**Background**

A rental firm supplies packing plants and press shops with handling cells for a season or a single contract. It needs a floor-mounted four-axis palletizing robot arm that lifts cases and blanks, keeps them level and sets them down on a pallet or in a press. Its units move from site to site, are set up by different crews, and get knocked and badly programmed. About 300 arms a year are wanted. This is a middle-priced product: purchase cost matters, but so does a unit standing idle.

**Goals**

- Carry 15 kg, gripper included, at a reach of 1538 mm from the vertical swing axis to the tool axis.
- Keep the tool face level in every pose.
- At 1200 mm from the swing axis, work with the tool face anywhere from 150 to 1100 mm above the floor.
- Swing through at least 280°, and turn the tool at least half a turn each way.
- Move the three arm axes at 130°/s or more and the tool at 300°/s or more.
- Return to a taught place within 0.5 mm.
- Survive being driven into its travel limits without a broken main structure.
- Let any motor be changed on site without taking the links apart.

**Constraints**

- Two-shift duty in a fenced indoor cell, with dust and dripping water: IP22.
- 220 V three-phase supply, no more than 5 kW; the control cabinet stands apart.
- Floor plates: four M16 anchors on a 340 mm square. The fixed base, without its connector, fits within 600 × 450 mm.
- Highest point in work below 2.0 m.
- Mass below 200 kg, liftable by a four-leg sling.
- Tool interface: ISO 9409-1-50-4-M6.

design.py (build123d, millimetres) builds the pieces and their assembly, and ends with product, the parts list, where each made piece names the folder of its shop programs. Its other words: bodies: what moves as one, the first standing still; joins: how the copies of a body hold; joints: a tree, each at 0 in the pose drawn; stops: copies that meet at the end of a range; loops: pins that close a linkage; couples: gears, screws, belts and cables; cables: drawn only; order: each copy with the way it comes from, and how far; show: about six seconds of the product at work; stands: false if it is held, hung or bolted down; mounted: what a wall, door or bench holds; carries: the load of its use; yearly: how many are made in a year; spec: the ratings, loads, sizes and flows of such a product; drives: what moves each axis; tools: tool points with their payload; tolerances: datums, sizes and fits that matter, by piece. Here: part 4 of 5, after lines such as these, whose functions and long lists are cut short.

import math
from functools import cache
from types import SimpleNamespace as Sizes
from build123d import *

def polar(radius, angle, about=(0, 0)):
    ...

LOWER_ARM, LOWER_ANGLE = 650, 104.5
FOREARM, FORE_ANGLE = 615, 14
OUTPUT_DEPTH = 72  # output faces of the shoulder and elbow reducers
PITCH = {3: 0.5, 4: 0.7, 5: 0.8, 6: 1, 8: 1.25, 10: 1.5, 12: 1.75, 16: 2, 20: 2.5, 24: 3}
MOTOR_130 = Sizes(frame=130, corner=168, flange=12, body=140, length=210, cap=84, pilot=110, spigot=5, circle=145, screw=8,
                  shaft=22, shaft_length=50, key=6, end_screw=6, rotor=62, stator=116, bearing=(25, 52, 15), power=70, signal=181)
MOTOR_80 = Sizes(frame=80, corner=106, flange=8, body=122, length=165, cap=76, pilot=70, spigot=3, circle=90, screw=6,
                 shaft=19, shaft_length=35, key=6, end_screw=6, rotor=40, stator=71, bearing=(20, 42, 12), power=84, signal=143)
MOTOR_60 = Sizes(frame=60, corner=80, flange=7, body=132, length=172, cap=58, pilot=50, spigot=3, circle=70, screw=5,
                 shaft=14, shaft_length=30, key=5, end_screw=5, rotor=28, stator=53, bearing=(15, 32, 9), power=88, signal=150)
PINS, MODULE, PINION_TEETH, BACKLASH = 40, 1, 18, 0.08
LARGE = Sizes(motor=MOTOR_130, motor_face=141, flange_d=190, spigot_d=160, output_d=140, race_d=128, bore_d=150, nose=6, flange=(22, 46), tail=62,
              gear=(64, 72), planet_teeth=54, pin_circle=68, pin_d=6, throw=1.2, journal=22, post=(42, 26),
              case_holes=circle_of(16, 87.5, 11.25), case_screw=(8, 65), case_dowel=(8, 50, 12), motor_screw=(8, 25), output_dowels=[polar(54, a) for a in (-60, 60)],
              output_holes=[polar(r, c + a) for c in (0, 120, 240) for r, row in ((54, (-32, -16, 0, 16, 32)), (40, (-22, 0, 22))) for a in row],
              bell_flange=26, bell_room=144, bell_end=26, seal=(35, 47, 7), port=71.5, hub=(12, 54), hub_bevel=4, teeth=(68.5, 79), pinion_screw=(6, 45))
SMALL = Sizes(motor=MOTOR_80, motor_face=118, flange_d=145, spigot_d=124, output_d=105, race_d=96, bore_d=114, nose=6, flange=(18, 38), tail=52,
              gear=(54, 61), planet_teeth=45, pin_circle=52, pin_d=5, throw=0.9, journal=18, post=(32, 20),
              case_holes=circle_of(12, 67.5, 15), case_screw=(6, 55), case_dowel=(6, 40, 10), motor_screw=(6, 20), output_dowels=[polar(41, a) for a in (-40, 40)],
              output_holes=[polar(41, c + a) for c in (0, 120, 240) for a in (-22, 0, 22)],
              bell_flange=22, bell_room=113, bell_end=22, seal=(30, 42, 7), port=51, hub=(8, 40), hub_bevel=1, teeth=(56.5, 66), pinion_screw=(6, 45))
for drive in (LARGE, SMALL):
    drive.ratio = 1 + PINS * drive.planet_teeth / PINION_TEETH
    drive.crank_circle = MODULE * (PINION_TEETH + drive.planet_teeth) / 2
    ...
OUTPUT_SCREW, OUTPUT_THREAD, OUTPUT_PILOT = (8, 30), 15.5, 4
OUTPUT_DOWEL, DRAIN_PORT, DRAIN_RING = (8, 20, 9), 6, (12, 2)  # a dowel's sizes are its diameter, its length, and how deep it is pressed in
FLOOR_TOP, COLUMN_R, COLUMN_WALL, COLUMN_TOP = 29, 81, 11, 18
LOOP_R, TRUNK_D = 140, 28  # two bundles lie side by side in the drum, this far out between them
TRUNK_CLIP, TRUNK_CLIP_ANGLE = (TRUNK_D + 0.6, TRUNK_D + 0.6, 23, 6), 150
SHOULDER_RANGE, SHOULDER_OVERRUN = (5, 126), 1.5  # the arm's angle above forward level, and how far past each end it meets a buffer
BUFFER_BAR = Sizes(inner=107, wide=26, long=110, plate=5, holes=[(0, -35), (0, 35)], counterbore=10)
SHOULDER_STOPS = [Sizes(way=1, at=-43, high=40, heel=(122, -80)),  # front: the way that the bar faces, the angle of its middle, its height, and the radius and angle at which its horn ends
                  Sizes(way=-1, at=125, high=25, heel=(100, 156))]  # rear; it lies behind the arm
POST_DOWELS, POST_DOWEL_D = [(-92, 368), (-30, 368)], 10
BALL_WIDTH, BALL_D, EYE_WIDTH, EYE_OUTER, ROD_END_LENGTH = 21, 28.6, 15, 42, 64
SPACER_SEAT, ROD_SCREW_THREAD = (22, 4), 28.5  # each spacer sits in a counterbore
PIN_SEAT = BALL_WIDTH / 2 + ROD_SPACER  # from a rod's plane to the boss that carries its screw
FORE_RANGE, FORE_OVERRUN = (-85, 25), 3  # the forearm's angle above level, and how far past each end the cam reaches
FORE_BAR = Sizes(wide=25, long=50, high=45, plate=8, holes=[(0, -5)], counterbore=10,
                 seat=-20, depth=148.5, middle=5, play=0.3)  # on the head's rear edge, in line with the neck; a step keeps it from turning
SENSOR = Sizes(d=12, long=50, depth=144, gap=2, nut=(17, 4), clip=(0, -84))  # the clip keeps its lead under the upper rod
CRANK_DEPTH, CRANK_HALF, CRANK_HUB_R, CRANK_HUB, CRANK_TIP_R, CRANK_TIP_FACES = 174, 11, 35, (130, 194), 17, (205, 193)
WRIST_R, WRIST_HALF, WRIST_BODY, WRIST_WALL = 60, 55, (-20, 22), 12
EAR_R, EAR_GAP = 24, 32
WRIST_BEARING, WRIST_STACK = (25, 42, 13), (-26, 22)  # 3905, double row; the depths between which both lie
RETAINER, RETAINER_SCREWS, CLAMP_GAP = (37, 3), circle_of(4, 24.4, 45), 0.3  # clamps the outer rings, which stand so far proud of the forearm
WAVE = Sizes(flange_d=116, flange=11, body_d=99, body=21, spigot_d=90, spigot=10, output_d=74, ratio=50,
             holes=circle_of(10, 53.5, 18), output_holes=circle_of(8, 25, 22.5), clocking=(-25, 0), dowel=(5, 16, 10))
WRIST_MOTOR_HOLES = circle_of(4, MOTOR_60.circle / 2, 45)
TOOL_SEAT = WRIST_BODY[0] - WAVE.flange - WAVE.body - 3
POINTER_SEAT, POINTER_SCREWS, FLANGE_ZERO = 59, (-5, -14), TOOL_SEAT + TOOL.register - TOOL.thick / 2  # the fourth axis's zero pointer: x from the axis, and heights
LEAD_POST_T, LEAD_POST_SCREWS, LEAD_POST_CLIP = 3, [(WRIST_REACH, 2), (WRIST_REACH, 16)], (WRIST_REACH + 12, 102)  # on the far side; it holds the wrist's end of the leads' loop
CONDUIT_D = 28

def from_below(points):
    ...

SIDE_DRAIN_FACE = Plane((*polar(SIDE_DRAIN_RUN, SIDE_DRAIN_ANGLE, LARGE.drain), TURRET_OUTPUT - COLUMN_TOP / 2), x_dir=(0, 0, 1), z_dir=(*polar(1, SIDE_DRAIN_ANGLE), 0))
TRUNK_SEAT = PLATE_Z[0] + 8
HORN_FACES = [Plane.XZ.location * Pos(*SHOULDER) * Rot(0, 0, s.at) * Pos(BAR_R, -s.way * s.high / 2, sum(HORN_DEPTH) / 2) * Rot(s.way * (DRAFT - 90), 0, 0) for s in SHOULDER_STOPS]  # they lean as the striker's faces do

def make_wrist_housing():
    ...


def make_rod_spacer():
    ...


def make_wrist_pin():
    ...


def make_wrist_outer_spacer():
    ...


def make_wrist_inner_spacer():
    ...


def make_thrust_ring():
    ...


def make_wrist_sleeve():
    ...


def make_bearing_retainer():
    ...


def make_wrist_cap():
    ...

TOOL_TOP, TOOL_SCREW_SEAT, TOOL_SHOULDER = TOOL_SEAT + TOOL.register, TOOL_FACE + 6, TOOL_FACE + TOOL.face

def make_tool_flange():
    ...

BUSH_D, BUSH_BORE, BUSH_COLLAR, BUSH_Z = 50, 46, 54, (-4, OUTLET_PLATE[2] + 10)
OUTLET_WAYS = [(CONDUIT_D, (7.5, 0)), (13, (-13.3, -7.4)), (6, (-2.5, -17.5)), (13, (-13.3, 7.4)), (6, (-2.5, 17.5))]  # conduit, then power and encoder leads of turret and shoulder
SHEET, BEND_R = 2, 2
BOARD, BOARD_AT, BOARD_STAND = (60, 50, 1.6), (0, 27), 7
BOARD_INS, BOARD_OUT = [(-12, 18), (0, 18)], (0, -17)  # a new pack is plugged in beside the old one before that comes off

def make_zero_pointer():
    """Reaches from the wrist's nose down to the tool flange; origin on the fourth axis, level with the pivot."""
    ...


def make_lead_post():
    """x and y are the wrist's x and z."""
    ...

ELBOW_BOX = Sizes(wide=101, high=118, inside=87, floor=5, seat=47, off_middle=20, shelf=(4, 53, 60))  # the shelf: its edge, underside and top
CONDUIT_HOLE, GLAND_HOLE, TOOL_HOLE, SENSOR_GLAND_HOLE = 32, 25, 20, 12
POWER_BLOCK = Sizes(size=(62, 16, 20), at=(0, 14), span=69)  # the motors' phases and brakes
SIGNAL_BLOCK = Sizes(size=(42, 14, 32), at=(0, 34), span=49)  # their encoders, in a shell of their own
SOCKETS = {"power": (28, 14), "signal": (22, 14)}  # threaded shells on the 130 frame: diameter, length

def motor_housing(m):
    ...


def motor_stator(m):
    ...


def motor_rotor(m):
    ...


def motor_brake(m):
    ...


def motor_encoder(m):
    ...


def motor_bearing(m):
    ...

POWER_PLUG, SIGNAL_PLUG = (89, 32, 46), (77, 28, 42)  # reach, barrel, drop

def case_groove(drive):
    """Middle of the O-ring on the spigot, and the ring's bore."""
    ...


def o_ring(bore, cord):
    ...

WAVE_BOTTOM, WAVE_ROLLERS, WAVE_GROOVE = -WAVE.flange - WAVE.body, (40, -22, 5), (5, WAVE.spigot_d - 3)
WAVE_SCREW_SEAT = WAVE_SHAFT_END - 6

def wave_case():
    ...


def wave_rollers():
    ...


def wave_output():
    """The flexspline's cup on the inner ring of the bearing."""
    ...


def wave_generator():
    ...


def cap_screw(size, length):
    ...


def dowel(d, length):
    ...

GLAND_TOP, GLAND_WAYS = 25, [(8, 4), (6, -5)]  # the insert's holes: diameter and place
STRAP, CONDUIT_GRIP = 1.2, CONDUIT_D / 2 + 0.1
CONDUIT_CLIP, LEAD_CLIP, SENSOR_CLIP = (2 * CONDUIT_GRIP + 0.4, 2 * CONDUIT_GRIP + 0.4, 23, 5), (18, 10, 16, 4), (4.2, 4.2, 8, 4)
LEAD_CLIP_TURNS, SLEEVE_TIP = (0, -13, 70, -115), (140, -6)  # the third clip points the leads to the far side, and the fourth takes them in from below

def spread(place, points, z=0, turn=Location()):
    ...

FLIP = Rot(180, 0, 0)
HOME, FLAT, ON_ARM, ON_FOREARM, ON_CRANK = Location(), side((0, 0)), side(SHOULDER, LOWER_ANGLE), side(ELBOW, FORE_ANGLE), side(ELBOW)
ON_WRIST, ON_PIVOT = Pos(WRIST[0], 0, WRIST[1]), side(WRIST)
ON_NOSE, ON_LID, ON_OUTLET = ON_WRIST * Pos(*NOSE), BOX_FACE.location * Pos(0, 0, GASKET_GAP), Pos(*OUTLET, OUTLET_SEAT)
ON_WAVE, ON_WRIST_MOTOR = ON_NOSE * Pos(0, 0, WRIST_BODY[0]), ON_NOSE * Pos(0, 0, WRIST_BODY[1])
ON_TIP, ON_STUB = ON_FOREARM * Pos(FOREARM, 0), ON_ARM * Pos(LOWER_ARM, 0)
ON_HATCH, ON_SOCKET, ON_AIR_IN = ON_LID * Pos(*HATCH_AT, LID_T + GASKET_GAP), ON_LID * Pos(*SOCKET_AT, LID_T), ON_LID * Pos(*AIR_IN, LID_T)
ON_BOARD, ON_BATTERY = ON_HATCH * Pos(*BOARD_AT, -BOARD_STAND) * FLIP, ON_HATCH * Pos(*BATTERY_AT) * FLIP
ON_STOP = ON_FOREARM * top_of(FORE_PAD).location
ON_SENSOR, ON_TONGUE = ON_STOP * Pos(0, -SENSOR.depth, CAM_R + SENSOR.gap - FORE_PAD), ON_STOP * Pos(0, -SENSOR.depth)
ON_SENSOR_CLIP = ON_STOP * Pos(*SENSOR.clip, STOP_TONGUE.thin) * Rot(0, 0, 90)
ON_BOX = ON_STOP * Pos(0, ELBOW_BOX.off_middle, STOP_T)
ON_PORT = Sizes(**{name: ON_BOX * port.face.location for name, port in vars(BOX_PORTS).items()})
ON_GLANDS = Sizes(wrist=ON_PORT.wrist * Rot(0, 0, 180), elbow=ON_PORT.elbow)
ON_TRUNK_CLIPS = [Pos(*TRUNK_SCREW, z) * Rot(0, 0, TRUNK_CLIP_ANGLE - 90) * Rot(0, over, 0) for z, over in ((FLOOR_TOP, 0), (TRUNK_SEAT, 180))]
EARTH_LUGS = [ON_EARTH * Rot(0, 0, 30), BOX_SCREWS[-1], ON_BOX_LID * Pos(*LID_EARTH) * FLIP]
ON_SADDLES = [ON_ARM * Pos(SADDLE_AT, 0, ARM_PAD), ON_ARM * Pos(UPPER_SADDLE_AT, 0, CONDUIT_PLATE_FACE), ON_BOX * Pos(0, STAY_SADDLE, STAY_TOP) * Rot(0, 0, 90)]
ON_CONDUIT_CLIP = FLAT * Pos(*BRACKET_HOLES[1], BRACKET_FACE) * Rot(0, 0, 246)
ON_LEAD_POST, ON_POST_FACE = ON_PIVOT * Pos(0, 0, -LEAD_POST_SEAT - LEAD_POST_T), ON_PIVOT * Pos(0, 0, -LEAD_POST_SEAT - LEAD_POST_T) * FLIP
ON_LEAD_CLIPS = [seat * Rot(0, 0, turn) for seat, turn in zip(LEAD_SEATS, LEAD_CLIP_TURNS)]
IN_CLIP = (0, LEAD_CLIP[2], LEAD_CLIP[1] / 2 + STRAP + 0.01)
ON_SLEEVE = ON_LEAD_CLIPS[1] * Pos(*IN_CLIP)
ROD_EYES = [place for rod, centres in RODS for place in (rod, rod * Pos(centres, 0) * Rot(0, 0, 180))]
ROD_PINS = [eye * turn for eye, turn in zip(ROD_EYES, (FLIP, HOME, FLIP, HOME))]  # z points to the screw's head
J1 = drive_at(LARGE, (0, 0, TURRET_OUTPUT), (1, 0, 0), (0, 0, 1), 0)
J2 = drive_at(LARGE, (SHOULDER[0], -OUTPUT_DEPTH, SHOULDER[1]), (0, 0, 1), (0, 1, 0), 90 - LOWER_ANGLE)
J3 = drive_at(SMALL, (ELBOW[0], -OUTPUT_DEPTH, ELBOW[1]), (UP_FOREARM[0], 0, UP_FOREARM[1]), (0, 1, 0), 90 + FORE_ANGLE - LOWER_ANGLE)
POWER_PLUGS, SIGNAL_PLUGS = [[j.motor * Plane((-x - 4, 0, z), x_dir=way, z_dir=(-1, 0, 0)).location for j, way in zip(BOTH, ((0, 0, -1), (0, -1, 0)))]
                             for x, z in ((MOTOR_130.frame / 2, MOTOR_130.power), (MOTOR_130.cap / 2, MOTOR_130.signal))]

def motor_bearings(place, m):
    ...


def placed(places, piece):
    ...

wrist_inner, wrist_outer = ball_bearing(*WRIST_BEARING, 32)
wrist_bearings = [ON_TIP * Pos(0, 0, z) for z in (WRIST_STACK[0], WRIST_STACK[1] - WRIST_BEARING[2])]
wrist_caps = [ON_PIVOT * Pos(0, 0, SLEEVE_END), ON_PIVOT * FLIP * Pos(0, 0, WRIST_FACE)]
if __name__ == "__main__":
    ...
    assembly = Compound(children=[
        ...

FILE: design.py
        *placed([p * Pos(0, 0, -PIN_SEAT - SPACER_SEAT[1]) for p in ROD_PINS], make_rod_spacer()),  # Rod spacer
        *placed([p * Pos(0, 0, BALL_WIDTH / 2) for p in ROD_PINS], cap_screw(16, 50)),  # Rod screw
        *placed(wrist_bearings, wrist_inner),  # Wrist bearing inner
        *placed(wrist_bearings, wrist_outer),  # Wrist bearing outer
        wrist_bearings[0] * Pos(0, 0, WRIST_BEARING[2]) * make_wrist_inner_spacer(),  # Wrist inner spacer-1
        wrist_bearings[0] * Pos(0, 0, WRIST_BEARING[2]) * make_wrist_outer_spacer(),  # Wrist outer spacer-1
        ON_TIP * Pos(0, 0, WRIST_STACK[1]) * make_bearing_retainer(),  # Bearing retainer-1

        *placed(spread(ON_TIP, RETAINER_SCREWS, WRIST_STACK[1] + RETAINER[1]), cap_screw(3, 10)),  # Retainer screw
        ON_PIVOT * Pos(0, 0, -EAR_GAP) * make_thrust_ring(),  # Thrust ring-1
        ON_PIVOT * Pos(0, 0, WRIST_STACK[1]) * make_wrist_sleeve(),  # Wrist sleeve-1
        ON_WRIST * make_wrist_housing(),  # Wrist housing-1
        ON_LEAD_POST * make_lead_post(),  # Lead post-1
        *placed(spread(ON_POST_FACE, from_below(LEAD_POST_SCREWS)), cap_screw(4, 12)),  # Lead post screw
        ON_PIVOT * make_wrist_pin(),  # Wrist pin-1
        *placed(wrist_caps, make_wrist_cap()),  # Wrist cap
        ON_WRIST_MOTOR * motor_housing(MOTOR_60),  # Wrist motor housing-1
        ON_WRIST_MOTOR * motor_stator(MOTOR_60),  # Wrist motor stator-1
        ON_WRIST_MOTOR * motor_rotor(MOTOR_60),  # Wrist motor rotor-1
        ON_WRIST_MOTOR * motor_brake(MOTOR_60),  # Wrist motor brake-1
        ON_WRIST_MOTOR * motor_encoder(MOTOR_60),  # Wrist motor encoder-1
        *placed(motor_bearings(ON_WRIST_MOTOR, MOTOR_60), motor_bearing(MOTOR_60)),  # Wrist motor bearing
        *placed(spread(ON_WRIST_MOTOR, WRIST_MOTOR_HOLES, MOTOR_60.flange), cap_screw(5, 16)),  # Wrist motor screw
        ON_WAVE * wave_case(),  # Circular spline-1
        ON_WAVE * wave_rollers(),  # Crossed rollers-1
        ON_WAVE * wave_output(),  # Flexspline-1
        ON_WAVE * wave_generator(),  # Wave generator-1
        ON_WAVE * Pos(0, 0, WAVE_SCREW_SEAT) * FLIP * cap_screw(5, 16),  # Generator screw-1
        ON_WAVE * Pos(0, 0, WAVE_GROOVE[0]) * o_ring(WAVE_GROOVE[1], 2),  # Wrist O-ring-1
        *placed(spread(ON_WAVE, WAVE.holes, -WAVE.flange, FLIP), cap_screw(4, 18)),  # Wave unit screw
        ON_NOSE * make_zero_pointer(),  # Zero pointer-1
        *placed([ON_NOSE * Pos(POINTER_SEAT + SHEET, 0, z) * Rot(0, 90, 0) for z in POINTER_SCREWS], cap_screw(3, 8)),  # Pointer screw
        ON_NOSE * make_tool_flange(),  # Tool flange-1
        ON_NOSE * Pos(*WAVE.clocking, TOOL_SEAT - WAVE.dowel[2]) * dowel(*WAVE.dowel[:2]),  # Flange dowel-1
        *placed(spread(ON_NOSE, WAVE.output_holes, TOOL_SCREW_SEAT, FLIP), cap_screw(4, 20)),  # Flange screw
    ])


# ---- The product
ORANGE, BLACK, DARK, STEEL, EARTH_WIRE = "#f97a0a paint", "#141416 paint", "blackened steel", "steel", "#9ac21c plastic"
NEAR, FAR, ABOVE, BELOW, BEHIND = [0, -1, 0], [0, 1, 0], [0, 0, 1], [0, 0, -1], [-1, 0, 0]


def copies(name, last, first=1):
    return [f"{name}-{k}" for k in range(first, last + 1)]


def spot(place, point=(0, 0, 0)):
    return [round(v, 3) for v in (place * Pos(*point)).position]


def way(place, direction):
    return [round(v, 5) for v in ((place * Pos(*direction)).position - place.position).normalized()]


def made(name, material, finish, **more):
    return {name: {"folder": name.lower().replace(" ", "_"), "material": material, "finish": finish, **more}}


def bought(name, sold_as, finish, grams=None, material=None, **more):
    return {name: {"bought": sold_as, "finish": finish, **({"grams": grams, "material": material or "steel"} if grams else {}), **more}}


def thread(d, pitch, start, end, male=False, **more):
    return {"male": male, "d": d, "pitch": pitch, "from": list(start), "to": list(end), **more}


def screws(size, length, *names, finish=DARK):
    return {name: {"bought": f"ISO4762 M{size}x{length}", "finish": finish} for name in names}


def motor_pieces(name, m, sold_as, grams):
    shells = [thread(d, 1.27, (-x - 4, 0, z), (-x - 4 - length, 0, z), True) for (d, length), x, z in zip(SOCKETS.values(), (m.frame / 2, m.cap / 2), (m.power, m.signal))]
    return {**bought(f"{name} housing", sold_as, "#1c1c1e paint", grams[0], "aluminium", threads=shells if m is MOTOR_130 else []),
            **bought(f"{name} stator", sold_as, "copper", grams[1]),
            **bought(f"{name} rotor", sold_as, STEEL, grams[2], threads=[thread(m.end_screw, PITCH[m.end_screw], (0, 0, -m.shaft_length), (0, 0, 20 - m.shaft_length))]),
            **bought(f"{name} brake", sold_as, "zinc steel", grams[3]),
            **bought(f"{name} encoder", sold_as, "green plastic", grams[4], "FR4"),
            **bought(f"{name} bearing", sold_as, STEEL, grams[5])}


def drive_pieces(size, drive, sold_as, grams):
    holes = [thread(8, PITCH[8], (x, y, 0), (x, y, OUTPUT_THREAD)) for x, y in drive.output_holes]
    return {**bought(f"{size} reducer case", sold_as, ORANGE, grams[0]),
            **bought(f"{size} reducer carrier", sold_as, STEEL, grams[1], threads=holes),
            **bought(f"{size} crankshaft", sold_as, DARK, grams[2]),
            **bought(f"{size} cycloid disc", sold_as, STEEL, grams[3]),
            **bought(f"{size} main bearing", sold_as, "chrome", grams[4]),
            **bought(f"{size} output seal", sold_as, "black rubber", 20, "rubber NBR"),
            **bought(f"{size} case O-ring", f"ORING {case_groove(drive)[1]}x2", "black rubber"),
            **bought(f"{size} output O-ring", "ORING {}x{}".format(*DRAIN_RING), "black rubber"),
            **bought(f"{size} case dowel", "ISO2338 {}x{}".format(*drive.case_dowel), STEEL),
            **bought(f"{size} shaft seal", "radial shaft seal DIN 3760 {}x{}x{} FKM".format(*drive.seal), "brown rubber", 10, "rubber FKM"),
            **made(f"{size} bell", "aluminium 6061-T6", ORANGE),
            **made(f"{size} pinion", "case-hardening steel 16MnCr5", DARK)}


def bar_piece(name, stop, grams, bar=BUFFER_BAR, finish="#f97a0a plastic"):
    return bought(name, f"buffer bar, polyurethane 95 Shore A on a steel strip, {bar.long} x {bar.wide} x {stop.high}", finish, grams, "TPU")


def hard_dowel(name, d, length, grams):
    return bought(name, f"hardened dowel pin ISO 8734, {d} x {length}", STEEL, grams)


def fitting(name, sold_as, finish, grams, material, d, length, male=True):
    return bought(name, sold_as, finish, grams, material, threads=[thread(d, 1.5, (0, 0, 0), (0, 0, -length if male else length), male)])


ROD_END_THREAD = ((ROD_END_LENGTH, 0, 0), (ROD_END_LENGTH - 28, 0, 0))
# M8 in aluminium is tightened to 22 N m, M6 to 10 N m and the rods' M16 screws to 80 N m, so that heads and spacers don't sink in.
pieces = {
    **made("Base", "cast iron", BLACK), **made("Turret", "ductile iron", ORANGE), **made("Anchor post", "ductile iron", ORANGE), **made("Lower arm", "aluminium A356", ORANGE),
    **made("Forearm", "aluminium A356", ORANGE), **made("Wrist housing", "aluminium A356", ORANGE), **made("Bell crank", "ductile iron", BLACK),
    **made("Base lid", "mild steel S235", BLACK), **made("Battery hatch", "mild steel S235", BLACK), **made("Elbow box", "aluminium A356", BLACK), **made("Elbow lid", "steel DC01", BLACK),
    **made("Lid gasket", "rubber EPDM", "black rubber"), **made("Hatch gasket", "rubber EPDM", "black rubber"), **made("Box gasket", "rubber EPDM", "black rubber"),
    **made("Stop plate", "aluminium 6061-T6", BLACK), **made("Zero pointer", "steel DC01", BLACK), **made("Bearing retainer", "mild steel S235", ORANGE), **made("Wrist sleeve", "steel C45", DARK),
    **made("Post bracket", "steel DC01", BLACK), **made("Conduit plate", "steel DC01", BLACK), **made("Conduit standoff", "mild steel S235", BLACK), **made("Lead post", "mild steel S235", BLACK),
    **made("Outlet half", "aluminium 6061-T6", BLACK), **made("Outlet bush", "aluminium 6061-T6", "aluminium"), **made("Battery board", "FR4", "green"),
    **made("Crank stub", "alloy steel 42CrMo4", ORANGE), **made("Stub washer", "steel C45", DARK), **made("Crank cap", "steel C45", BLACK),
    **made("Crank inner spacer", "steel C45", DARK), **made("Crank outer spacer", "steel C45", DARK),
    **made("Rear rod", "steel C45", BLACK), **made("Upper rod", "steel C45", BLACK), **made("Rod spacer", "steel C45", "zinc steel"),
    **made("Wrist pin", "alloy steel 42CrMo4", DARK), **made("Wrist cap", "steel C45", ORANGE), **made("Thrust ring", "steel C45", DARK),
    **made("Wrist inner spacer", "steel C45", DARK), **made("Wrist outer spacer", "steel C45", DARK), **made("Tool flange", "steel C45", ORANGE),
    **made("Turret stop pin", "structural steel S355", DARK), **made("Turret buffer", "cast polyurethane", "black plastic"),
    **made("Elbow stop pin", "structural steel S355", DARK), **made("Elbow buffer", "cast polyurethane", "#f97a0a plastic"),
    **drive_pieces("Large", LARGE, "two-stage cycloidal reducer, size 80, 121:1, 780 N m", (2900, 3400, 290, 680, 370)),
    **drive_pieces("Small", SMALL, "two-stage cycloidal reducer, size 25, 101:1, 260 N m", (1450, 1600, 160, 320, 130)),
    **motor_pieces("Large motor", MOTOR_130, "AC servo motor, 130 frame, 220 V 1.8 kW 6 N m 3000 rpm, 24 V 12 N m brake, 17-bit multi-turn encoder", (2300, 3300, 1700, 750, 90, 130)),
    **motor_pieces("Elbow motor", MOTOR_80, "AC servo motor, 80 frame, 220 V 1 kW 3.2 N m 3000 rpm, 24 V 4 N m brake, 17-bit multi-turn encoder", (950, 1350, 750, 450, 60, 70)),
    **motor_pieces("Wrist motor", MOTOR_60, "AC servo motor, 60 frame, 220 V 400 W 1.27 N m 3000 rpm, 24 V 1.3 N m brake, shaft seal, 17-bit multi-turn encoder", (480, 620, 330, 230, 40, 25)),
    **bought("Circular spline", WAVE_UNIT := "strain wave reducer unit, size 25, 50:1, 51 N m, crossed-roller bearing", ORANGE, 900),
    **bought("Crossed rollers", WAVE_UNIT, "chrome", 80), **bought("Wave generator", WAVE_UNIT, DARK, 190),
    **bought("Flexspline", WAVE_UNIT, STEEL, 560, threads=[thread(4, PITCH[4], (x, y, TOOL_SEAT - WRIST_BODY[0]), (x, y, TOOL_SEAT - WRIST_BODY[0] + 10)) for x, y in WAVE.output_holes]),
    **bought("Wrist O-ring", f"ORING {WAVE_GROOVE[1]}x2", "black rubber"),
    **bought("Crank bearing inner", CRANK_UNIT := "deep-groove ball bearing 6005-2RS, 25 x 47 x 12, sealed and greased for life", STEEL, 28), **bought("Crank bearing outer", CRANK_UNIT, STEEL, 52),
    **bought("Wrist bearing inner", WRIST_UNIT := "double-row angular contact ball bearing 3905-2RS, 25 x 42 x 13", STEEL, 25), **bought("Wrist bearing outer", WRIST_UNIT, STEEL, 40),
    **bought("Right-hand rod end", "rod end SI16T/K, M16 right-hand", "zinc steel", 175, threads=[thread(16, 2, *ROD_END_THREAD)]),
    **bought("Right-hand rod end ball", "rod end SI16T/K, M16 right-hand", "chrome", 50),
    **bought("Left-hand rod end", "rod end SIL16T/K, M16 left-hand", "zinc steel", 175, threads=[thread(16, 2, *ROD_END_THREAD, left=True)]),
    **bought("Left-hand rod end ball", "rod end SIL16T/K, M16 left-hand", "chrome", 50),
    **bought("Right-hand nut", "ISO4032 M16", DARK),
    **bought("Left-hand nut", "hexagon nut, M16 left-hand", DARK, 34, threads=[thread(16, 2, (0, 0, 0), (0, 0, 14.8), left=True)]),
    **bar_piece("Shoulder buffer", SHOULDER_STOPS[0], 225), **bar_piece("Rear shoulder buffer", SHOULDER_STOPS[1], 175), **bar_piece("Forearm buffer", FORE_BAR, 130, FORE_BAR, "black plastic"),
    **bought("Limit sensor", "fail-safe inductive sensor M12 x 1, 24 V, range 4 mm, two outputs, with lead", "nickel", 30, "brass", threads=[thread(SENSOR.d, 1, (0, 0, 0), (0, 0, SENSOR.long - 6), True)]),
    **bought("Sensor nut", "lock nut M12 x 1", "nickel", 4, "brass", threads=[thread(SENSOR.d, 1, (0, 0, 0), (0, 0, SENSOR.nut[1]))]),
    **bought("Main socket", "heavy-duty connector 16B, bulkhead housing with two latches; " + (MODULES := "four modules: two of 3 poles 40 A with 4 poles 10 A, one of 8 poles 16 A, one of 36 poles 4 A"), "#9a9a9a paint", 380, "aluminium"),
    **bought("Main plug", "heavy-duty connector 16B, hood with M32 top entry; " + MODULES, "#9a9a9a paint", 420, "aluminium"),
    **bought("Power plug", "circular elbow plug, size 20, 7 poles, 250 V 25 A", "#22251f paint", 120, "aluminium", threads=[thread(SOCKETS["power"][0], 1.27, (0, 0, 0), (0, 0, SOCKETS["power"][1]))]),
    **bought("Encoder plug", "circular elbow plug, size 14, 7 poles, shielded", "#22251f paint", 80, "aluminium", threads=[thread(SOCKETS["signal"][0], 1.27, (0, 0, 0), (0, 0, SOCKETS["signal"][1]))]),
    **bought("Battery pack", "battery box with two primary ER14505 cells, 3.6 V, fused, with lead and keyed plug", "black plastic", 55, "ABS"),
    **bought("Earth lug", "ring terminal M5, 2.5 mm2", "tin", 2, "copper"), **bought("Board spacer", f"spacer sleeve 3.2 x 6 x {BOARD_STAND}", "white plastic", 0.2, "PA6"),
    **bought("Earth washer", "toothed lock washer DIN 6798 A 5.3", "zinc steel", 0.4, "spring steel"), **bought("Trunk clip", f"cushioned twin clip, 2 x {TRUNK_D} mm", "zinc steel", 32),
    **bought("Junction block", "plug-in terminal block, 12 poles at 5.08, 320 V 15 A, keyed", "green plastic", 30, "PA6"),
    **bought("Encoder block", "screened plug and socket in a metal shell, 18 poles, 30 V 1 A, keyed, with screen clamps", "nickel", 35, "zinc"),
    **bought("Outlet insert", f"slit multi-hole sealing insert, {BUSH_BORE} across, for 1 x 28, 2 x 13 and 2 x 6", "black rubber", 32, "rubber EPDM"),
    **bought("Clip nut", "ISO4032 M5", DARK), **bought("Earth nut", "ISO4032 M5", DARK), **bought("Saddle nut", "ISO4032 M4", DARK),
    **bought("Pinion seal", "bonded seal washer for M6, 11 x 1, steel with an NBR lip", "zinc steel", 0.5),
    **bought("Saddle", "two-hole conduit saddle 28 mm", "stainless steel", 10, "stainless steel 304"),
    **bought("Conduit clip", "P-clip 28 mm", "black plastic", 6, "PA6"), **bought("Lead clip", "P-clip for two leads, 18 x 10", "black plastic", 2, "PA6"),
    **bought("Sensor clip", "P-clip 4 mm", "black plastic", 0.5, "PA6"),
    **bought("Lead sleeve", "expanding braided sleeve, 15 to 25", "black rubber", 10, "PA6", flexible=True),
    **fitting("Conduit fitting", "conduit fitting M32 x 1.5 for 28 mm", "white plastic", 25, "PA6", CONDUIT_HOLE, 10),
    **fitting("Fitting nut", "lock nut M32 x 1.5", "white plastic", 4, "PA6", CONDUIT_HOLE, 6, False),
    **fitting("Tool socket", "circular panel socket M20 x 1.5, 12 poles, 24 V 2 A, with cap", "#2a2a2c paint", 35, "zinc", TOOL_HOLE, 12), **fitting("Socket nut", "lock nut M20 x 1.5", "nickel", 6, "brass", TOOL_HOLE, 4, False),
    **fitting("Air fitting", "bulkhead push-in fitting M16 x 1.5 for 8 mm tube", "nickel", 25, "brass", 16, 10),
    **fitting("Air fitting nut", "lock nut M16 x 1.5", "nickel", 4, "brass", 16, 4, False),
    **fitting("Lead gland", "cable gland M25 x 1.5 with a slit insert for two leads, 6.5 to 8 and 5 to 6", "black plastic", 18, "PA6", GLAND_HOLE, 10),
    **fitting("Gland nut", "lock nut M25 x 1.5", "nickel", 8, "brass", GLAND_HOLE, 4, False),
    **fitting("Sensor gland", "cable gland M12 x 1.5 for 3 to 6.5", "black plastic", 3, "PA6", SENSOR_GLAND_HOLE, 8),
    **fitting("Sensor gland nut", "lock nut M12 x 1.5", "nickel", 2, "brass", SENSOR_GLAND_HOLE, 3, False),
    **bought("Grease plug", "ISO4026 M8x8", DARK), **bought("Arm plug", "ISO4026 M8x8", ORANGE), **bought("End screw", "ISO10642 M6x16", ORANGE),
    **bought("Drain plug", "hexagon socket screw plug M8 with a 16 collar", ORANGE, 8, threads=[thread(8, PITCH[8], (0, 0, 0), (0, 0, -8), True)]),
    **hard_dowel("Post dowel", POST_DOWEL_D, 30, 18), **hard_dowel("Carrier dowel", *OUTPUT_DOWEL[:2], 8), **bought("Flange dowel", "ISO2338 {}x{}".format(*WAVE.dowel), STEEL),
    **screws(3, 6, "Battery screw"), **screws(3, 8, "Pointer screw", finish="zinc steel"), **screws(3, 10, "Junction screw", "Retainer screw"), **screws(3, 12, "Board screw"),
    **screws(4, 8, "Socket screw", "Saddle screw", "Sensor clip screw"), **screws(4, 10, "Pad screw", "Lead clip screw", "Hatch screw"), **screws(4, 12, "Crank cap screw", "Elbow lid screw", "Lead post screw"),
    **screws(4, 18, "Wave unit screw", finish=ORANGE), **screws(4, 20, "Flange screw"), **screws(5, 10, "Clip screw", "Earth screw"), **screws(5, 10, "Bracket screw", finish=ORANGE),
    **screws(5, 12, "Box screw", "Standoff screw"), **screws(5, 14, "Buffer screw"),
    **screws(5, 16, "Lid screw", "Box earth screw", "Wrist motor screw", "Generator screw", "Forearm buffer screw"), **screws(6, 10, "Trunk clip screw"), **screws(6, 18, "Stub screw", finish=ORANGE),
    **screws(*SMALL.motor_screw, "Elbow motor screw"), **screws(6, 30, "Outlet screw", finish=ORANGE), **screws(*LARGE.pinion_screw, "Pinion screw"), **screws(*SMALL.case_screw, "Small case screw", finish=ORANGE),
    **screws(*LARGE.motor_screw, "Large motor screw"), **screws(*OUTPUT_SCREW, "Carrier screw"), **screws(*OUTPUT_SCREW, "Arm screw", finish=ORANGE), **screws(8, 35, "Post screw", finish=ORANGE),
    **screws(*LARGE.case_screw, "Large case screw", finish=ORANGE), **screws(10, 25, "Sunk plate screw"), **screws(10, 35, "Stop plate screw"), **screws(16, 50, "Rod screw", finish="zinc steel"),
}


def motor_copies(name, k):
    """Those that stand still, and the rotor."""
    return [f"{name} {part}-{k}" for part in ("housing", "stator", "brake", "encoder")] + copies(f"{name} bearing", 2 * k, 2 * k - 1), f"{name} rotor-{k}"


def drive_copies(joint, places, size, motor, k, number, case_on, carrier_on, sense):
    """The copies of one drive; sense is the way its carrier turns in its case as the joint rises."""
    still, rotor = motor_copies(motor, k)
    count = len(places.case_screws)
    return Sizes(joint=joint, places=places, case_on=case_on, carrier_on=carrier_on, sense=sense, motor=still, rotor=rotor,
                 case=[f"{size} reducer case-{k}", f"{size} output seal-{k}", *copies(f"{size} main bearing", 2 * k, 2 * k - 1)], carrier=f"{size} reducer carrier-{k}",
                 cranks=copies(f"{size} crankshaft", 3 * k, 3 * k - 2), discs=copies(f"{size} cycloid disc", 2 * k, 2 * k - 1), case_ring=f"{size} case O-ring-{k}", output_ring=f"{size} output O-ring-{k}",
                 bell=f"{size} bell-{k}", seal=f"{size} shaft seal-{k}", port=f"Grease plug-{number}", pinion=f"{size} pinion-{k}", pinion_seal=f"Pinion seal-{number}", pinion_screw=f"Pinion screw-{number}",
                 case_dowel=f"{size} case dowel-{k}", output_dowels=copies("Carrier dowel", 2 * number, 2 * number - 1),
                 case_screws=copies(f"{size} case screw", count * k, count * (k - 1) + 1), motor_screws=copies(f"{motor} screw", 4 * k, 4 * k - 3))


D1 = drive_copies("turret", J1, "Large", "Large motor", 1, 1, "turret", "base", -1)
D2 = drive_copies("shoulder", J2, "Large", "Large motor", 2, 2, "turret", "lower arm", 1)
D3 = drive_copies("elbow", J3, "Small", "Elbow motor", 1, 3, "forearm", "lower arm", 1)
WRIST_MOTOR, WRIST_ROTOR = motor_copies("Wrist motor", 1)

bodies = {
    "base": ["Base-1"],
    "turret": ["Turret-1", *copies("Power plug", 2), *copies("Encoder plug", 2), "Shoulder buffer-1", "Rear shoulder buffer-1", *copies("Buffer screw", 4),
               "Outlet bush-1", "Outlet insert-1", *copies("Outlet half", 2), *copies("Outlet screw", 4),
               "Anchor post-1", *copies("Post dowel", 2), *copies("Post screw", 4), "Post bracket-1", *copies("Bracket screw", 2), "Conduit clip-1", "Clip screw-1", "Clip nut-1",
               "Trunk clip-2", "Trunk clip screw-2", "Left-hand rod end ball-1", "Rod spacer-2", "Rod screw-2"],
    "lower arm": ["Lower arm-1", *copies("Arm screw", 33), "Drain plug-1", "Arm plug-1", "Elbow stop pin-1", "Elbow buffer-1", "Conduit plate-1", *copies("Saddle", 2), *copies("Pad screw", 4), *copies("Saddle screw", 2),
                  *copies("Saddle nut", 2), "Crank stub-1", *copies("Stub screw", 4), *copies("Crank bearing inner", 2), "Crank inner spacer-1", "Stub washer-1", "End screw-1"],
    "forearm": ["Forearm-1", "Stop plate-1", "Forearm buffer-1", "Forearm buffer screw-1", "Limit sensor-1", *copies("Sensor nut", 2), "Sensor clip-1", "Sensor clip screw-1",
                *copies("Stop plate screw", 2), *copies("Sunk plate screw", 2), "Elbow box-1", *copies("Box screw", 3), "Box gasket-1", "Elbow lid-1",
                *copies("Elbow lid screw", 4), "Conduit fitting-1", "Fitting nut-1", "Tool socket-1", "Air fitting-1", "Air fitting nut-1", *copies("Lead gland", 2), *copies("Gland nut", 2),
                "Socket nut-1", "Sensor gland-1", "Sensor gland nut-1", "Conduit standoff-1", *copies("Standoff screw", 2), "Saddle-3", *copies("Saddle screw", 4, 3),
                *copies("Lead clip", 3), *copies("Lead clip screw", 3), "Lead sleeve-1", *copies("Earth lug", 3, 2), *copies("Earth washer", 3, 2), "Box earth screw-1", "Earth screw-2", "Earth nut-1",
                "Junction block-1", "Encoder block-1", *copies("Junction screw", 4), *copies("Wrist bearing outer", 2), "Wrist outer spacer-1", "Bearing retainer-1", *copies("Retainer screw", 4)],
    "crank": ["Bell crank-1", "Crank cap-1", *copies("Crank cap screw", 4), *copies("Crank bearing outer", 2), "Crank outer spacer-1", *copies("Right-hand rod end ball", 2),
              "Rod spacer-1", "Rod spacer-3", "Rod screw-1", "Rod screw-3"],
    "rear rod": ["Rear rod-1", "Right-hand rod end-1", "Left-hand rod end-1", "Right-hand nut-1", "Left-hand nut-1"],
    "upper rod": ["Upper rod-1", "Right-hand rod end-2", "Left-hand rod end-2", "Right-hand nut-2", "Left-hand nut-2"],
    "wrist": ["Wrist housing-1", "Wrist pin-1", *copies("Wrist cap", 2), *copies("End screw", 3, 2), "Thrust ring-1", "Wrist sleeve-1", *copies("Wrist bearing inner", 2), "Wrist inner spacer-1",
              *WRIST_MOTOR, *copies("Wrist motor screw", 4), "Circular spline-1", "Crossed rollers-1", "Wrist O-ring-1", *copies("Wave unit screw", 10),
              "Zero pointer-1", *copies("Pointer screw", 2), "Lead post-1", *copies("Lead post screw", 2), "Lead clip-4", "Lead clip screw-4", "Left-hand rod end ball-2", "Rod spacer-4", "Rod screw-4"],
    "flange": ["Tool flange-1", "Flange dowel-1", "Flexspline-1", *copies("Flange screw", 8)],
    "flange rotor": [WRIST_ROTOR, "Wave generator-1", "Generator screw-1"],
}


def hinge(name, on, moves, at, axis, **more):
    return {"name": name, "type": "hinge", "on": on, "moves": moves, "at": at, "axis": list(axis), **more}


# The ranges of shoulder and elbow are each drive's own, and are used together. Their combined limit is the range of the wrist's hinge, which turns by elbow less shoulder:
# the forearm stays between 25 degrees above level and 85 below. The limit sensor trips 3 past each of these.
# Stops: the turret's at 168 degrees each way; the shoulder's 1.5 past each end; the elbow's on its folding side; and the forearm's, on the bell crank, where the sensor trips above.
joints = [
    hinge("turret", "base", "turret", spot(J1.case), ABOVE, range=[-165, 165]),
    hinge("shoulder", "turret", "lower arm", spot(J2.case), FAR, range=[LOWER_ANGLE - angle for angle in SHOULDER_RANGE[::-1]]),  # 36 degrees back to 85 forward of upright
    hinge("elbow", "lower arm", "forearm", spot(J3.case), NEAR, range=[-50, 85]),
    hinge("flange", "wrist", "flange", spot(ON_WAVE, (0, 0, WAVE_ROLLERS[1])), ABOVE, range=[-360, 360]),
    hinge("crank", "lower arm", "crank", spot(ON_CRANK, (0, 0, CRANK_DEPTH)), FAR),
    hinge("rear rod", "turret", "rear rod", spot(ROD_EYES[1]), FAR),
    hinge("wrist", "forearm", "wrist", spot(ON_PIVOT), FAR, range=[angle - FORE_ANGLE for angle in FORE_RANGE]),
    hinge("upper rod", "crank", "upper rod", spot(ROD_EYES[2]), FAR),
    hinge("flange rotor", "wrist", "flange rotor", spot(ON_WRIST_MOTOR), ABOVE),
]
couples = [{"follows": "flange rotor", "drive": "flange", "ratio": -WAVE.ratio, "between": ["Wave generator-1", "Flexspline-1"], "unit": True}]
for d in (D1, D2, D3):
    axis, rotor = d.places.axis, f"{d.joint} rotor"
    bodies[d.case_on] += [*d.case, d.case_ring, d.case_dowel, d.bell, d.seal, d.port, *d.motor, *d.case_screws, *d.motor_screws]
    bodies[d.carrier_on] += [d.carrier, d.output_ring, *d.output_dowels]
    bodies[rotor] = [d.rotor, d.pinion, d.pinion_seal, d.pinion_screw]
    joints.append(hinge(rotor, d.case_on, rotor, spot(d.places.motor), axis))
    couples.append({"follows": rotor, "drive": d.joint, "ratio": d.sense * d.places.drive.ratio, "between": [d.pinion, d.cranks[0]], "planet": True})
    for k, (copy, place) in enumerate(zip(d.cranks, d.places.cranks), 1):
        bodies[name := f"{d.joint} crankshaft {k}"] = [copy]
        joints.append(hinge(name, d.carrier_on, name, spot(place, (0, 0, 10)), axis))
        couples.append({"follows": name, "drive": d.joint, "ratio": -d.sense * PINS, "between": [copy, d.pinion], "planet": True})
    for k, (copy, place) in enumerate(zip(d.discs, d.places.eccentrics), 1):
        bodies[name := f"{d.joint} disc {k}"] = [copy]
        joints.append(hinge(name, f"{d.joint} crankshaft 1", name, spot(place), axis))
        couples.append({"follows": name, "drive": d.joint, "ratio": d.sense * PINS, "between": [copy, d.case[0]], "unit": True})


# ---- Harness
def on(body, place, *points):
    """Points of a cable's way on one body; six numbers give a point and its heading."""
    return [[body, spot(place, p[:3]), *([way(place, p[3:])] if p[3:] else [])] for p in points]


def cable(d, *stretches, finish="black rubber"):
    return {"d": d, "finish": finish, "through": [point for stretch in stretches for point in stretch]}


LOOP_Z = (FLOOR_TOP + STRAP + TRUNK_CLIP[1] / 2, TRUNK_SEAT - STRAP - TRUNK_CLIP[1] / 2)
TIE_R, TIE_HEIGHTS, IN_SADDLE = 24, (38, 47, 56), (0, 0, CONDUIT_GRIP, 1, 0, 0)
ON_FAN = Plane((*polar(LOOP_R - 2, 228), 222), z_dir=(*polar(1, -42), 0), x_dir=(0, 0, 1)).location  # where the motor leads leave their sleeve
MOUTH_ANGLE, BIGHT_ANGLES = 174, {-1: 225, 1: 210}  # where the sleeve and the conduit begin, and where the leads' service loops turn back
IN_SLEEVE = [(13, (2.5, 6.6)), (6, (-7, 3.2)), (13, (2.5, -6.6)), (6, (-7, -3.2))]  # each lead's diameter, and its place in the sleeve: up, and out


def mouth(side, up=0, out=0):
    """The beginning of the bundle on the inner (-1) or outer track (1)."""
    return on("base", Rot(0, 0, MOUTH_ANGLE), (LOOP_R + side * TRUNK_CLIP[2] + out, 0, LOOP_Z[0] + up, 0, -1, 0))


def service_loop(side, bend, up, out, sag=0):
    """From the rear box into the drum's empty quarter, round a half turn, and back along the floor into a bundle."""
    radius, middle = LOOP_R + side * TRUNK_CLIP[2] + out, LOOP_Z[0] + bend - sag
    turn = [(radius, *polar(bend - up, a, (0, middle)), 0, *polar(1, a - 90)) for a in range(90, -91, -30)]
    return on("base", Rot(0, 0, BIGHT_ANGLES[side]), *turn) + mouth(side, up, out)


def rolling_loop(side, apex):
    """Through the clip on the floor and round a half turn to the clip under the turret."""
    radius, bend = LOOP_R + side * TRUNK_CLIP[2], (LOOP_Z[1] - LOOP_Z[0]) / 2
    turn = [(*polar(radius, apex + math.degrees((bend - polar(bend, a)[0]) / radius)), sum(LOOP_Z) / 2 + polar(bend, a)[1]) for a in range(-90, 91, 45)]
    legs = [[(*polar(radius, TRUNK_CLIP_ANGLE - back), z) for back in (30, 60)] for z in LOOP_Z]
    held = (0, side * TRUNK_CLIP[2], STRAP + TRUNK_CLIP[1] / 2, 1, 0, 0)
    return mouth(side) + on("base", ON_TRUNK_CLIPS[0], held) + on("base", HOME, *legs[0], *turn[:2]) + on("turret", HOME, *turn[2:], *legs[1][::-1]) + on("turret", ON_TRUNK_CLIPS[1], held)


def through_outlet(k, top):
    x, y = OUTLET_WAYS[k][1]
    return on("turret", ON_OUTLET, (x, y, BUSH_Z[0], 0, 0, 1), (x, y, top, 0, 0, 1))


def motor_lead(k, plug, sizes, *points):
    """From the sleeve in the drum through the outlet to the turret's or the shoulder's motor."""
    d, start = IN_SLEEVE[k - 1]
    return cable(d, on("turret", ON_FAN, (*start, 0, 0, 0, 1)), through_outlet(k, 48), on("turret", HOME, *points), on("turret", plug, (sizes[2], 0, sizes[0], -1, 0, 0)))


def from_conduit(x, y):
    return on("forearm", ON_PORT.conduit, (x, y, -10, 0, 0, -1))


def at_block(block, x, heading):
    """A lead's end in the power or the signal block; it runs in (1) or out (-1)."""
    return on("forearm", ON_BOX, (x, block.at[1] - block.size[1] / 2, ELBOW_BOX.shelf[2] + block.size[2] - 5, 0, heading, 0))


def through_gland(place, k):
    return on("forearm", place, *((GLAND_WAYS[k][1], 0, z, 0, 0, 1) for z in (-10, GLAND_TOP)))


def through_clip(body, k, offset):
    return on(body, ON_LEAD_CLIPS[k] * Pos(*IN_CLIP), (0, offset, 0, 1, 0, 0))

def wrist_lead(k, d, offset, start, inside, leaving, loop, rising, entry):
    """From the elbow box along the forearm, round a free loop on the far side of the pivot, and from the lead post to the wrist motor."""
    return cable(d, at_block(*start, -1), on("forearm", ON_BOX, *inside), through_gland(ON_GLANDS.wrist, k), through_clip("forearm", 0, -offset), through_clip("forearm", 1, -offset),
                 on("forearm", ON_SLEEVE, (80, -offset, 0.5), (SLEEVE_TIP[0], -offset, SLEEVE_TIP[1])), through_clip("forearm", 2, -offset), on("forearm", ON_FOREARM, leaving),
                 on("wrist", ON_WRIST, *loop), through_clip("wrist", 3, offset), on("wrist", ON_WRIST, *rising), on("wrist", ON_WRIST_MOTOR * Pos(-MOTOR_60.frame / 2 - 5, 0), entry))


def elbow_lead(k, along, socket, start, inside):
    """From the elbow box round the hub to the elbow motor."""
    (d, offset), depth = GLAND_WAYS[k], OUTPUT_DEPTH - SMALL.motor_face - along
    return cable(d, at_block(*start, -1), on("forearm", ON_BOX, *inside), through_gland(ON_GLANDS.elbow, k),
                 on("forearm", ON_FOREARM, (-42 - offset, 104 + offset / 2, -136), (-94, 46, -126 + 3 * offset), (-98, -18, (depth - 125) / 2), (-62, -88, depth), (0, -socket, depth, 0, 1, 0)))


# Supply rails, all from the cabinet, where each has its breaker or fuse, through the main socket:
#   220 V three-phase from the four drives: turret and shoulder motors 8 A (24 A peak, 2.5 mm2), elbow 5 A (15 A, 0.75 mm2), wrist 2.8 A (8.4 A, 0.5 mm2)
#   24 V, 3 A from the brake relays: one pair in each power lead; the cabinet's two-channel stop circuit cuts the drives and drops these relays
#   5 V, 0.6 A and RS-485 from each drive to its encoder: the four encoder leads
#   24 V, 30 mA from the cabinet to the forearm's limit sensor, whose two outputs lie in that stop circuit: a 4 mm lead, plugged at the encoder block
#   3.6 V, 0.2 mA from the battery pack through the battery board to the same leads
#   24 V, 2 A and ten signals from the cabinet's I/O straight to the tool socket; earth to the screws in the base, the elbow box and its lid, whose seats are bare, and in each power lead
#   air, 6 bar, from the fitting on the base's lid through an 8 mm tube to the fitting on the elbow box
# Behind the base's lid every lead lies in a service loop, so that the lid comes 200 off with the harness clipped; the socket, the earth screw and both clips are then reached.
# Two bundles pass the turret joint as rolling loops, whose bends travel half as far as the turret.
# The inner one is a loose braided sleeve round the leads of the turret and shoulder motors (2 x 13, 2 x 6). The outer one is the conduit (bore 23: 2 x 8, 7, 3 x 6, 4, 3),
# which runs unbroken to the elbow box. It bows out over the shoulder, and is 45 longer there than the arm ever asks; over the elbow it runs from saddle to saddle, 8 or more clear of the bell crank.
# The wrist motor's leads flex only in a loop of 380 between two clips, at a radius of 7.5 diameters or more over the pivot's whole swing; from the lead post on they lie still.
cables = [
    cable(TRUNK_D, rolling_loop(-1, 15), on("turret", HOME, (-118, 3, 226), (-119, -58, 223)), on("turret", ON_FAN, (0, 0, 0, 0, 0, 1))),
    cable(CONDUIT_D, rolling_loop(1, 30), on("turret", HOME, (-161, 11, 218), (-153, -62, 190), (-104, -117, 177), (-46, -143, 207)),
          through_outlet(0, 30), on("turret", ON_CONDUIT_CLIP, (0, CONDUIT_CLIP[2], 15.5, -1, 0, 0)), on("turret", FLAT, (36, 456, 187), (88, 489, 244)),
          on("lower arm", FLAT, (138, 552, 261), (150, 620, 232)), on("lower arm", ON_SADDLES[0], IN_SADDLE), on("lower arm", ON_ARM, (300, -4, 168), (440, -2, 196)),
          on("lower arm", ON_SADDLES[1], IN_SADDLE), on("forearm", ON_FOREARM, (0, 80, 273), (0, 161, 246)), on("forearm", ON_SADDLES[2], IN_SADDLE, (80, 0, CONDUIT_GRIP, 1, 0, 0)),
          on("forearm", ON_PORT.conduit, (0, 0, 20, 0, 0, -1), (0, 0, -10, 0, 0, -1))),
    motor_lead(1, POWER_PLUGS[0], POWER_PLUG, (-57, -153, 355), (-101, -142, 365), (-133, -109, 337), (-152, -83, 294), (-158, -20, 288)),
    motor_lead(2, SIGNAL_PLUGS[0], SIGNAL_PLUG, (-42, -165, 367), (-68, -152, 390), (-124, -137, 382), (-147, -84, 324), (-146, -35, 367)),
    motor_lead(3, POWER_PLUGS[1], POWER_PLUG, (-56, -140, 355), (-97, -130, 371), (-137, -105, 353), (-167, -67, 307), (-176, 5, 284), (-132, 92, 286), (-45, 135, 330), (45, 139, 398)),
    motor_lead(4, SIGNAL_PLUGS[1], SIGNAL_PLUG, (-42, -128, 362), (-74, -128, 378), (-106, -129, 380), (-147, -109, 350), (-180, -63, 305), (-187, 10, 284), (-140, 102, 290), (-50, 170, 340), (45, 235, 425)),
    *(cable(3, on("turret", ON_OUTLET, *((*polar(TIE_R, a), z + a / 120) for a in range(0, 361, 45))), finish="white plastic") for z in TIE_HEIGHTS),  # ties round the bundle
    cable(3, on("turret", Plane((-92, -140, 374), z_dir=(-0.96, 0.26, 0)).location, *((*polar(18, a), a / 120) for a in range(0, 361, 45))), finish="white plastic"),
    *(cable(d, on("base", ON_SOCKET, (out, -19 - up, -12, 0, 0, -1)), service_loop(-1, 46, up, out)) for d, (up, out) in IN_SLEEVE),
    cable(18, on("base", ON_SOCKET, (0, 19, -12, 0, 0, -1)), service_loop(1, 56, 0, -2.5, 6)),
    cable(8, on("base", ON_AIR_IN, (0, 0, -10, 0, 0, -1)), on("base", HOME, (-190, -56, 142)), service_loop(1, 44, 0, 8), finish="blue plastic"),
    cable(8, from_conduit(-5, -4), at_block(POWER_BLOCK, -15, 1)), cable(7, from_conduit(7, 0), at_block(POWER_BLOCK, 5, 1)),
    cable(6, from_conduit(-6, 4), at_block(SIGNAL_BLOCK, -8, 1)), cable(6, from_conduit(0, 8), at_block(SIGNAL_BLOCK, 4, 1)),
    elbow_lead(0, MOTOR_80.power, MOTOR_80.frame / 2 + 8, (POWER_BLOCK, -26), [(-25, -15, 67), (-20, -24, 46), (-16, -15, 27), (-15, 6, 19)]),
    elbow_lead(1, MOTOR_80.signal, MOTOR_80.cap / 2 + 8, (SIGNAL_BLOCK, -17), [(-21, -3, 81), (-13, -14, 59), (-8, 0, 38)]),
    wrist_lead(0, 7, 3.8, (POWER_BLOCK, 14), [(7, -16, 68), (4, -25, 48), (15, -22, 30)], (598, 33, -65), [(85, 95, -9), (147, 89, 27)],
               [(112, 73, 133), (83, 52, 127)], (0, 12, MOTOR_60.power, 0, -1, 0)),
    wrist_lead(1, 6, -3.8, (SIGNAL_BLOCK, 17), [(20, -1, 85), (13, -20, 67), (13, -15, 37)], (573, 18, -79), [(69, 109, -3), (136, 94, 27)],
               [(110, 68, 123), (80, 59, 112), (63, 37, 100), (57, 16, 103), (60, 2, 118)], (0, 0, MOTOR_60.signal - 19, 0.3, 0, 1)),
    cable(4, from_conduit(0.5, 1), at_block(SIGNAL_BLOCK, -2, 1)),
    cable(4, on("forearm", ON_SENSOR, (0, 0, SENSOR.long, 0, 0, 1)), on("forearm", ON_STOP, (-1, -140, 26), (-3, -130, 30), (-5, -120, 25), (-6, -114, 16), (-8, -101, 10)),
          on("forearm", ON_SENSOR_CLIP, *((x, SENSOR_CLIP[2], STRAP + SENSOR_CLIP[1] / 2, 1, 0, 0) for x in (-4, 4))), on("forearm", ON_STOP, (-7, -69, 14), (-2, -60, 33)),
          on("forearm", ON_PORT.sensor, (0, 0, 22, 0, 0, -1), (0, 0, -8, 0, 0, -1)), on("forearm", ON_BOX, (7, -13, 33), (0, 0, 78)), at_block(SIGNAL_BLOCK, 10.5, 1)),
    cable(6, from_conduit(6, 6.5), on("forearm", ON_PORT.tool, (0, 0, -12, 0, 0, 1))),
    cable(8, from_conduit(2.5, -7), on("forearm", ON_BOX, (-2, -16, 78), (-6, -1, 52), (8, 10, 37)), on("forearm", ON_PORT.air, (0, 0, -10, 0, 0, 1)), finish="blue plastic"),
    cable(4, on("base", ON_SOCKET, (14, -34, -12, 0, 0, -1)), on("base", HOME, (-236, -30, 54), (-206, -74, 50), (-196, -102, 88), (-212, -100, 134), (-244, -78, 138), (-266, -61, 104)),
          on("base", EARTH_LUGS[0], (0, 18, 2.5, 0, -1, 0)), finish=EARTH_WIRE),
    cable(3, from_conduit(-10, 0.5), on("forearm", ON_BOX, (-28, -17, 75), (-33, -8, 59), (-30, 5, 30)), on("forearm", EARTH_LUGS[1], (-1.5, 18, 2.5, 0, -1, 0)), finish=EARTH_WIRE),
    cable(3, on("forearm", EARTH_LUGS[1], (1.5, 18, 2.5, 0, 1, 0)), on("forearm", ON_BOX, (-26, 13, 21), (-28, 11, 43), (-35, -28, 60), (-28, -36, 85), (-27, -40, 105)),
          on("forearm", EARTH_LUGS[2], (0, 18, 2.5, 0, -1, 0)), finish=EARTH_WIRE),  # slack, so that the lid can be lifted
    *(cable(1.5, on("base", ON_BATTERY, (BOARD_INS[0][0] + x, -10, 18, 0, 0, 1)), on("base", ON_BOARD, (BOARD_INS[0][0] + x, 28, 26), (BOARD_INS[0][0] + x, BOARD_INS[0][1], BOARD[2], 0, 0, -1)), finish=finish)
      for x, finish in ((-1.25, "red plastic"), (1.25, "black plastic"))),
    cable(5, on("base", ON_BOARD, (*BOARD_OUT, BOARD[2], 0, 0, 1), (-8, -10, 44), (-24, 30, 60), (-18, 78, 44), (14, 66, 30), (24, 16, 44)), on("base", ON_SOCKET, (-13, 35, -12, 0, 0, 1)), finish="grey plastic"),  # slack for the hatch
]


# ---- Order of assembly
def put(names, way=None, travel=30, **more):
    return {"put": [names] if isinstance(names, str) else list(names), **({"from": list(way), "travel": travel} if way else {}), **more}


def group(name, *steps):
    return {"group": name, "steps": list(steps)}


def against(way):
    return [-v for v in way]


def reducer_steps(d):
    """Bell and reducer go in from the output's side."""
    back, out = list(d.places.axis), against(d.places.axis)
    return [put(d.case_dowel, out), group(f"{d.joint} bell", put(d.bell), put(d.seal, back), put(d.port, back)), put(f"@{d.joint} bell", out, 130),
            group(f"{d.joint} reducer", put([*d.case, d.carrier, *d.cranks, *d.discs]), put(d.case_ring, back), put(d.output_ring, out)), put(f"@{d.joint} reducer", out, 90),
            put(d.case_screws, out, 80)]


def motor_steps(d, path=None):
    """A motor goes in with its pinion, and comes out the same way."""
    back, out = list(d.places.axis), against(d.places.axis)
    return [group(f"{d.joint} motor", put([*d.motor, d.rotor]), put(d.pinion, out, 50), put(d.pinion_seal, out), put(d.pinion_screw, out, 60)),
            put(f"@{d.joint} motor", path=path) if path else put(f"@{d.joint} motor", back, 110), put(d.motor_screws, back)]


def rod_steps(name, k, angle):
    along = [round(v, 5) for v in (polar(1, angle)[0], 0, polar(1, angle)[1])]
    return group(name.lower(), put(f"{name}-1"), put(f"Right-hand nut-{k}", against(along), 50), put(f"Left-hand nut-{k}", along, 50),
                 put([f"Right-hand rod end-{k}", f"Right-hand rod end ball-{k}"], against(along)), put([f"Left-hand rod end-{k}", f"Left-hand rod end ball-{k}"], along))


def stop_steps(name, side):
    """A stop pin is screwed in with its buffer cast on it."""
    stop = f"{name.lower()} stop"
    return [group(stop, put(f"{name} stop pin-1"), put(f"{name} buffer-1", side, 60)), put(f"@{stop}", side, 40)]


def out_of_box(*moves):
    """A nut's way off its thread, past the shelf, and out of the elbow box's top."""
    return [[round(v, 3) for v in Vector(way(ON_BOX, move)) * Vector(move).length] for move in (*moves, (0, 0, ELBOW_BOX.high))]


ALONG_FOREARM, OVER_FOREARM, INSIDE_LID = way(ON_FOREARM, (1, 0, 0)), way(ON_FOREARM, (0, 1, 0)), against(BEHIND)
order = [
    put("Base-1"), *stop_steps("Turret", ABOVE), put(D1.output_dowels, ABOVE, 100), put("Earth lug-1", BEHIND), put("Earth washer-1", BEHIND), put("Earth screw-1", BEHIND),
    put("Trunk clip-1", ABOVE, 230), put("Trunk clip screw-1", ABOVE, 230),
    group("turret", put("Turret-1"), put(copies("Post dowel", 2), NEAR), *reducer_steps(D1), *motor_steps(D1, [[0, 0, 81], [-200, 0, 40]]), *reducer_steps(D2),
          *(put(names, way(face, ABOVE), 50) for face, bar, k in zip(HORN_FACES, ("Shoulder buffer-1", "Rear shoulder buffer-1"), (1, 3)) for names in (bar, copies("Buffer screw", k + 1, k))),
          put("Trunk clip-2", BELOW), put("Trunk clip screw-2", BELOW),
          group("outlet", put("Outlet bush-1"), put("Outlet insert-1", ABOVE), put("Outlet half-1", against(BEHIND)), put("Outlet half-2", BEHIND)), put("@outlet", ABOVE), put(copies("Outlet screw", 4), ABOVE, 40)),
    put("@turret", ABOVE, 120), put(copies("Carrier screw", 24), BELOW, 180),
    group("lower arm", put("Lower arm-1"), put(["Drain plug-1", "Arm plug-1"], NEAR), *stop_steps("Elbow", FAR), put("Crank stub-1", NEAR), put(copies("Stub screw", 4), NEAR),
          put([*D2.output_dowels, *D3.output_dowels], FAR)),
    put("@lower arm", NEAR, 130), put(copies("Arm screw", 24), NEAR, 70),
    group("forearm", put("Forearm-1"), *reducer_steps(D3),
          put(["Wrist bearing outer-1", "Wrist bearing inner-1"], NEAR, 70), put("Wrist outer spacer-1", NEAR, 60), put("Wrist inner spacer-1", NEAR, 60),
          put(["Wrist bearing outer-2", "Wrist bearing inner-2"], NEAR), put("Bearing retainer-1", NEAR), put(copies("Retainer screw", 4), NEAR), put("Thrust ring-1", FAR),
          group("wrist", put("Wrist housing-1"), put([*WRIST_MOTOR, WRIST_ROTOR], ABOVE, 140), put(copies("Wrist motor screw", 4), ABOVE, 180),
                put("Wave generator-1", BELOW, 50), put("Generator screw-1", BELOW),
                group("wave unit", put(["Circular spline-1", "Crossed rollers-1", "Flexspline-1"]), put("Wrist O-ring-1", ABOVE, 40)), put("@wave unit", BELOW, 50), put(copies("Wave unit screw", 10), BELOW, 50),
                group("tool flange", put("Tool flange-1"), put("Flange dowel-1", ABOVE)), put("@tool flange", BELOW), put(copies("Flange screw", 8), BELOW),
                put("Zero pointer-1", against(BEHIND)), put(copies("Pointer screw", 2), against(BEHIND)),
                put("Lead post-1", FAR), put(copies("Lead post screw", 2), FAR), put("Lead clip-4", FAR), put("Lead clip screw-4", FAR)),
          put("@wrist", path=[[0, 2, 0], [80, 0, 0]]),  # the fork goes on with play at both ears, and is then pushed against the thrust ring
          put("Wrist sleeve-1", NEAR, 40), put("Wrist pin-1", NEAR, 120), put("Wrist cap-1", NEAR), put("Wrist cap-2", FAR), put("End screw-2", NEAR), put("End screw-3", FAR),
          put("Stop plate-1", OVER_FOREARM), put("Sensor clip-1", OVER_FOREARM), put("Sensor clip screw-1", OVER_FOREARM),
          put([*copies("Stop plate screw", 2), *copies("Sunk plate screw", 2)], OVER_FOREARM, 40),
          put("Elbow box-1", OVER_FOREARM), put(copies("Box screw", 3), OVER_FOREARM, 150), *(put(name, OVER_FOREARM, 150) for name in ("Earth lug-2", "Earth washer-2", "Box earth screw-1")),
          put(["Tool socket-1", "Air fitting-1", "Lead gland-1"], ALONG_FOREARM), put("Lead gland-2", FAR), put("Air fitting nut-1", path=out_of_box((-15, 0, 0), (0, -35, 0))),
          put("Gland nut-2", path=out_of_box((0, -62, 0))), put(["Socket nut-1", "Gland nut-1"], path=out_of_box((-15, 0, 0), (0, -4, 0))),
          put("Sensor gland-1", NEAR), put("Sensor gland nut-1", path=out_of_box((0, 15, 0))),
          put("Conduit fitting-1", NEAR), put("Fitting nut-1", path=out_of_box((0, 12, 0))),
          put("Conduit standoff-1", NEAR), put(copies("Standoff screw", 2), NEAR), put("Saddle-3", OVER_FOREARM), put(copies("Saddle screw", 4, 3), OVER_FOREARM, 40),
          put(["Junction block-1", "Encoder block-1"], OVER_FOREARM, 70), put(copies("Junction screw", 4), OVER_FOREARM, 70),
          group("sleeve", put("Lead sleeve-1"), put("Lead clip-2", way(ON_SLEEVE, BEHIND))),
          put("@sleeve", OVER_FOREARM), put(["Lead clip-1", "Lead clip-3"], OVER_FOREARM), put(copies("Lead clip screw", 3), OVER_FOREARM),
          group("elbow lid", put("Elbow lid-1"), put("Earth screw-2", OVER_FOREARM), *(put(name, against(OVER_FOREARM)) for name in ("Earth lug-3", "Earth washer-3", "Earth nut-1"))),
          put("Box gasket-1", OVER_FOREARM), put("@elbow lid", OVER_FOREARM), put(copies("Elbow lid screw", 4), OVER_FOREARM)),
    put("@forearm", FAR, 150), put(copies("Arm screw", 33, 25), NEAR, 70),
    group("sensor", put("Limit sensor-1"), put("Sensor nut-1", OVER_FOREARM)), put("@sensor", OVER_FOREARM, 60), put("Sensor nut-2", against(OVER_FOREARM), 40),
    put("Forearm buffer-1", against(ALONG_FOREARM)), put("Forearm buffer screw-1", against(ALONG_FOREARM), 60),
    put("Anchor post-1", NEAR), put(copies("Post screw", 4), NEAR, 50),
    rod_steps("Rear rod", 1, LOWER_ANGLE + 180), rod_steps("Upper rod", 2, FORE_ANGLE),
    put(["Rod spacer-2", "Rod spacer-4"], NEAR), put("@rear rod", NEAR), put("@upper rod", NEAR), put(["Rod screw-2", "Rod screw-4"], NEAR, 60),
    group("crank", put("Bell crank-1"), put(["Crank bearing outer-1", "Crank bearing inner-1"], NEAR, 70), put("Crank outer spacer-1", NEAR, 50), put("Crank inner spacer-1", NEAR, 50),
          put(["Crank bearing outer-2", "Crank bearing inner-2"], NEAR), put(["Rod spacer-1", "Rod spacer-3"], FAR)),
    put("@crank", NEAR, 70), put("Stub washer-1", NEAR), put("End screw-1", NEAR), put("Crank cap-1", NEAR), put(copies("Crank cap screw", 4), NEAR), put(["Rod screw-1", "Rod screw-3"], FAR, 55),
    put("Post bracket-1", NEAR), put(copies("Bracket screw", 2), NEAR, 40), put("Conduit clip-1", NEAR), put("Clip screw-1", NEAR), put("Clip nut-1", FAR, 8),
    group("conduit plate", put("Conduit plate-1"), put("Saddle-2", NEAR), put(copies("Saddle screw", 2), NEAR, 40), put(copies("Saddle nut", 2), FAR)),
    put("@conduit plate", NEAR), put("Saddle-1", NEAR), put(copies("Pad screw", 4), NEAR, 40),
    *motor_steps(D3), *motor_steps(D2),
    put(["Power plug-1", "Encoder plug-1"], BEHIND), put(["Power plug-2", "Encoder plug-2"], BELOW, 20), put("Grease plug-4", way(SIDE_DRAIN_FACE.location, ABOVE), 220),
    group("base lid", put("Base lid-1"), put("Main socket-1", BEHIND), put(copies("Socket screw", 4), BEHIND, 70), put("Air fitting-2", BEHIND), put("Air fitting nut-2", INSIDE_LID)),
    put("Lid gasket-1", BEHIND), put("@base lid", BEHIND), put(copies("Lid screw", 8), BEHIND),
    group("battery hatch", put("Battery hatch-1"), put(copies("Board spacer", 4), INSIDE_LID), put("Battery board-1", INSIDE_LID), put(copies("Board screw", 4), INSIDE_LID),
          put("Battery pack-1", INSIDE_LID), put(copies("Battery screw", 2), INSIDE_LID)),
    put("Hatch gasket-1", BEHIND), put("@battery hatch", BEHIND, 40), put(copies("Hatch screw", 4), BEHIND), put("Main plug-1", BEHIND, 60),
]

EFFICIENCY = 0.8
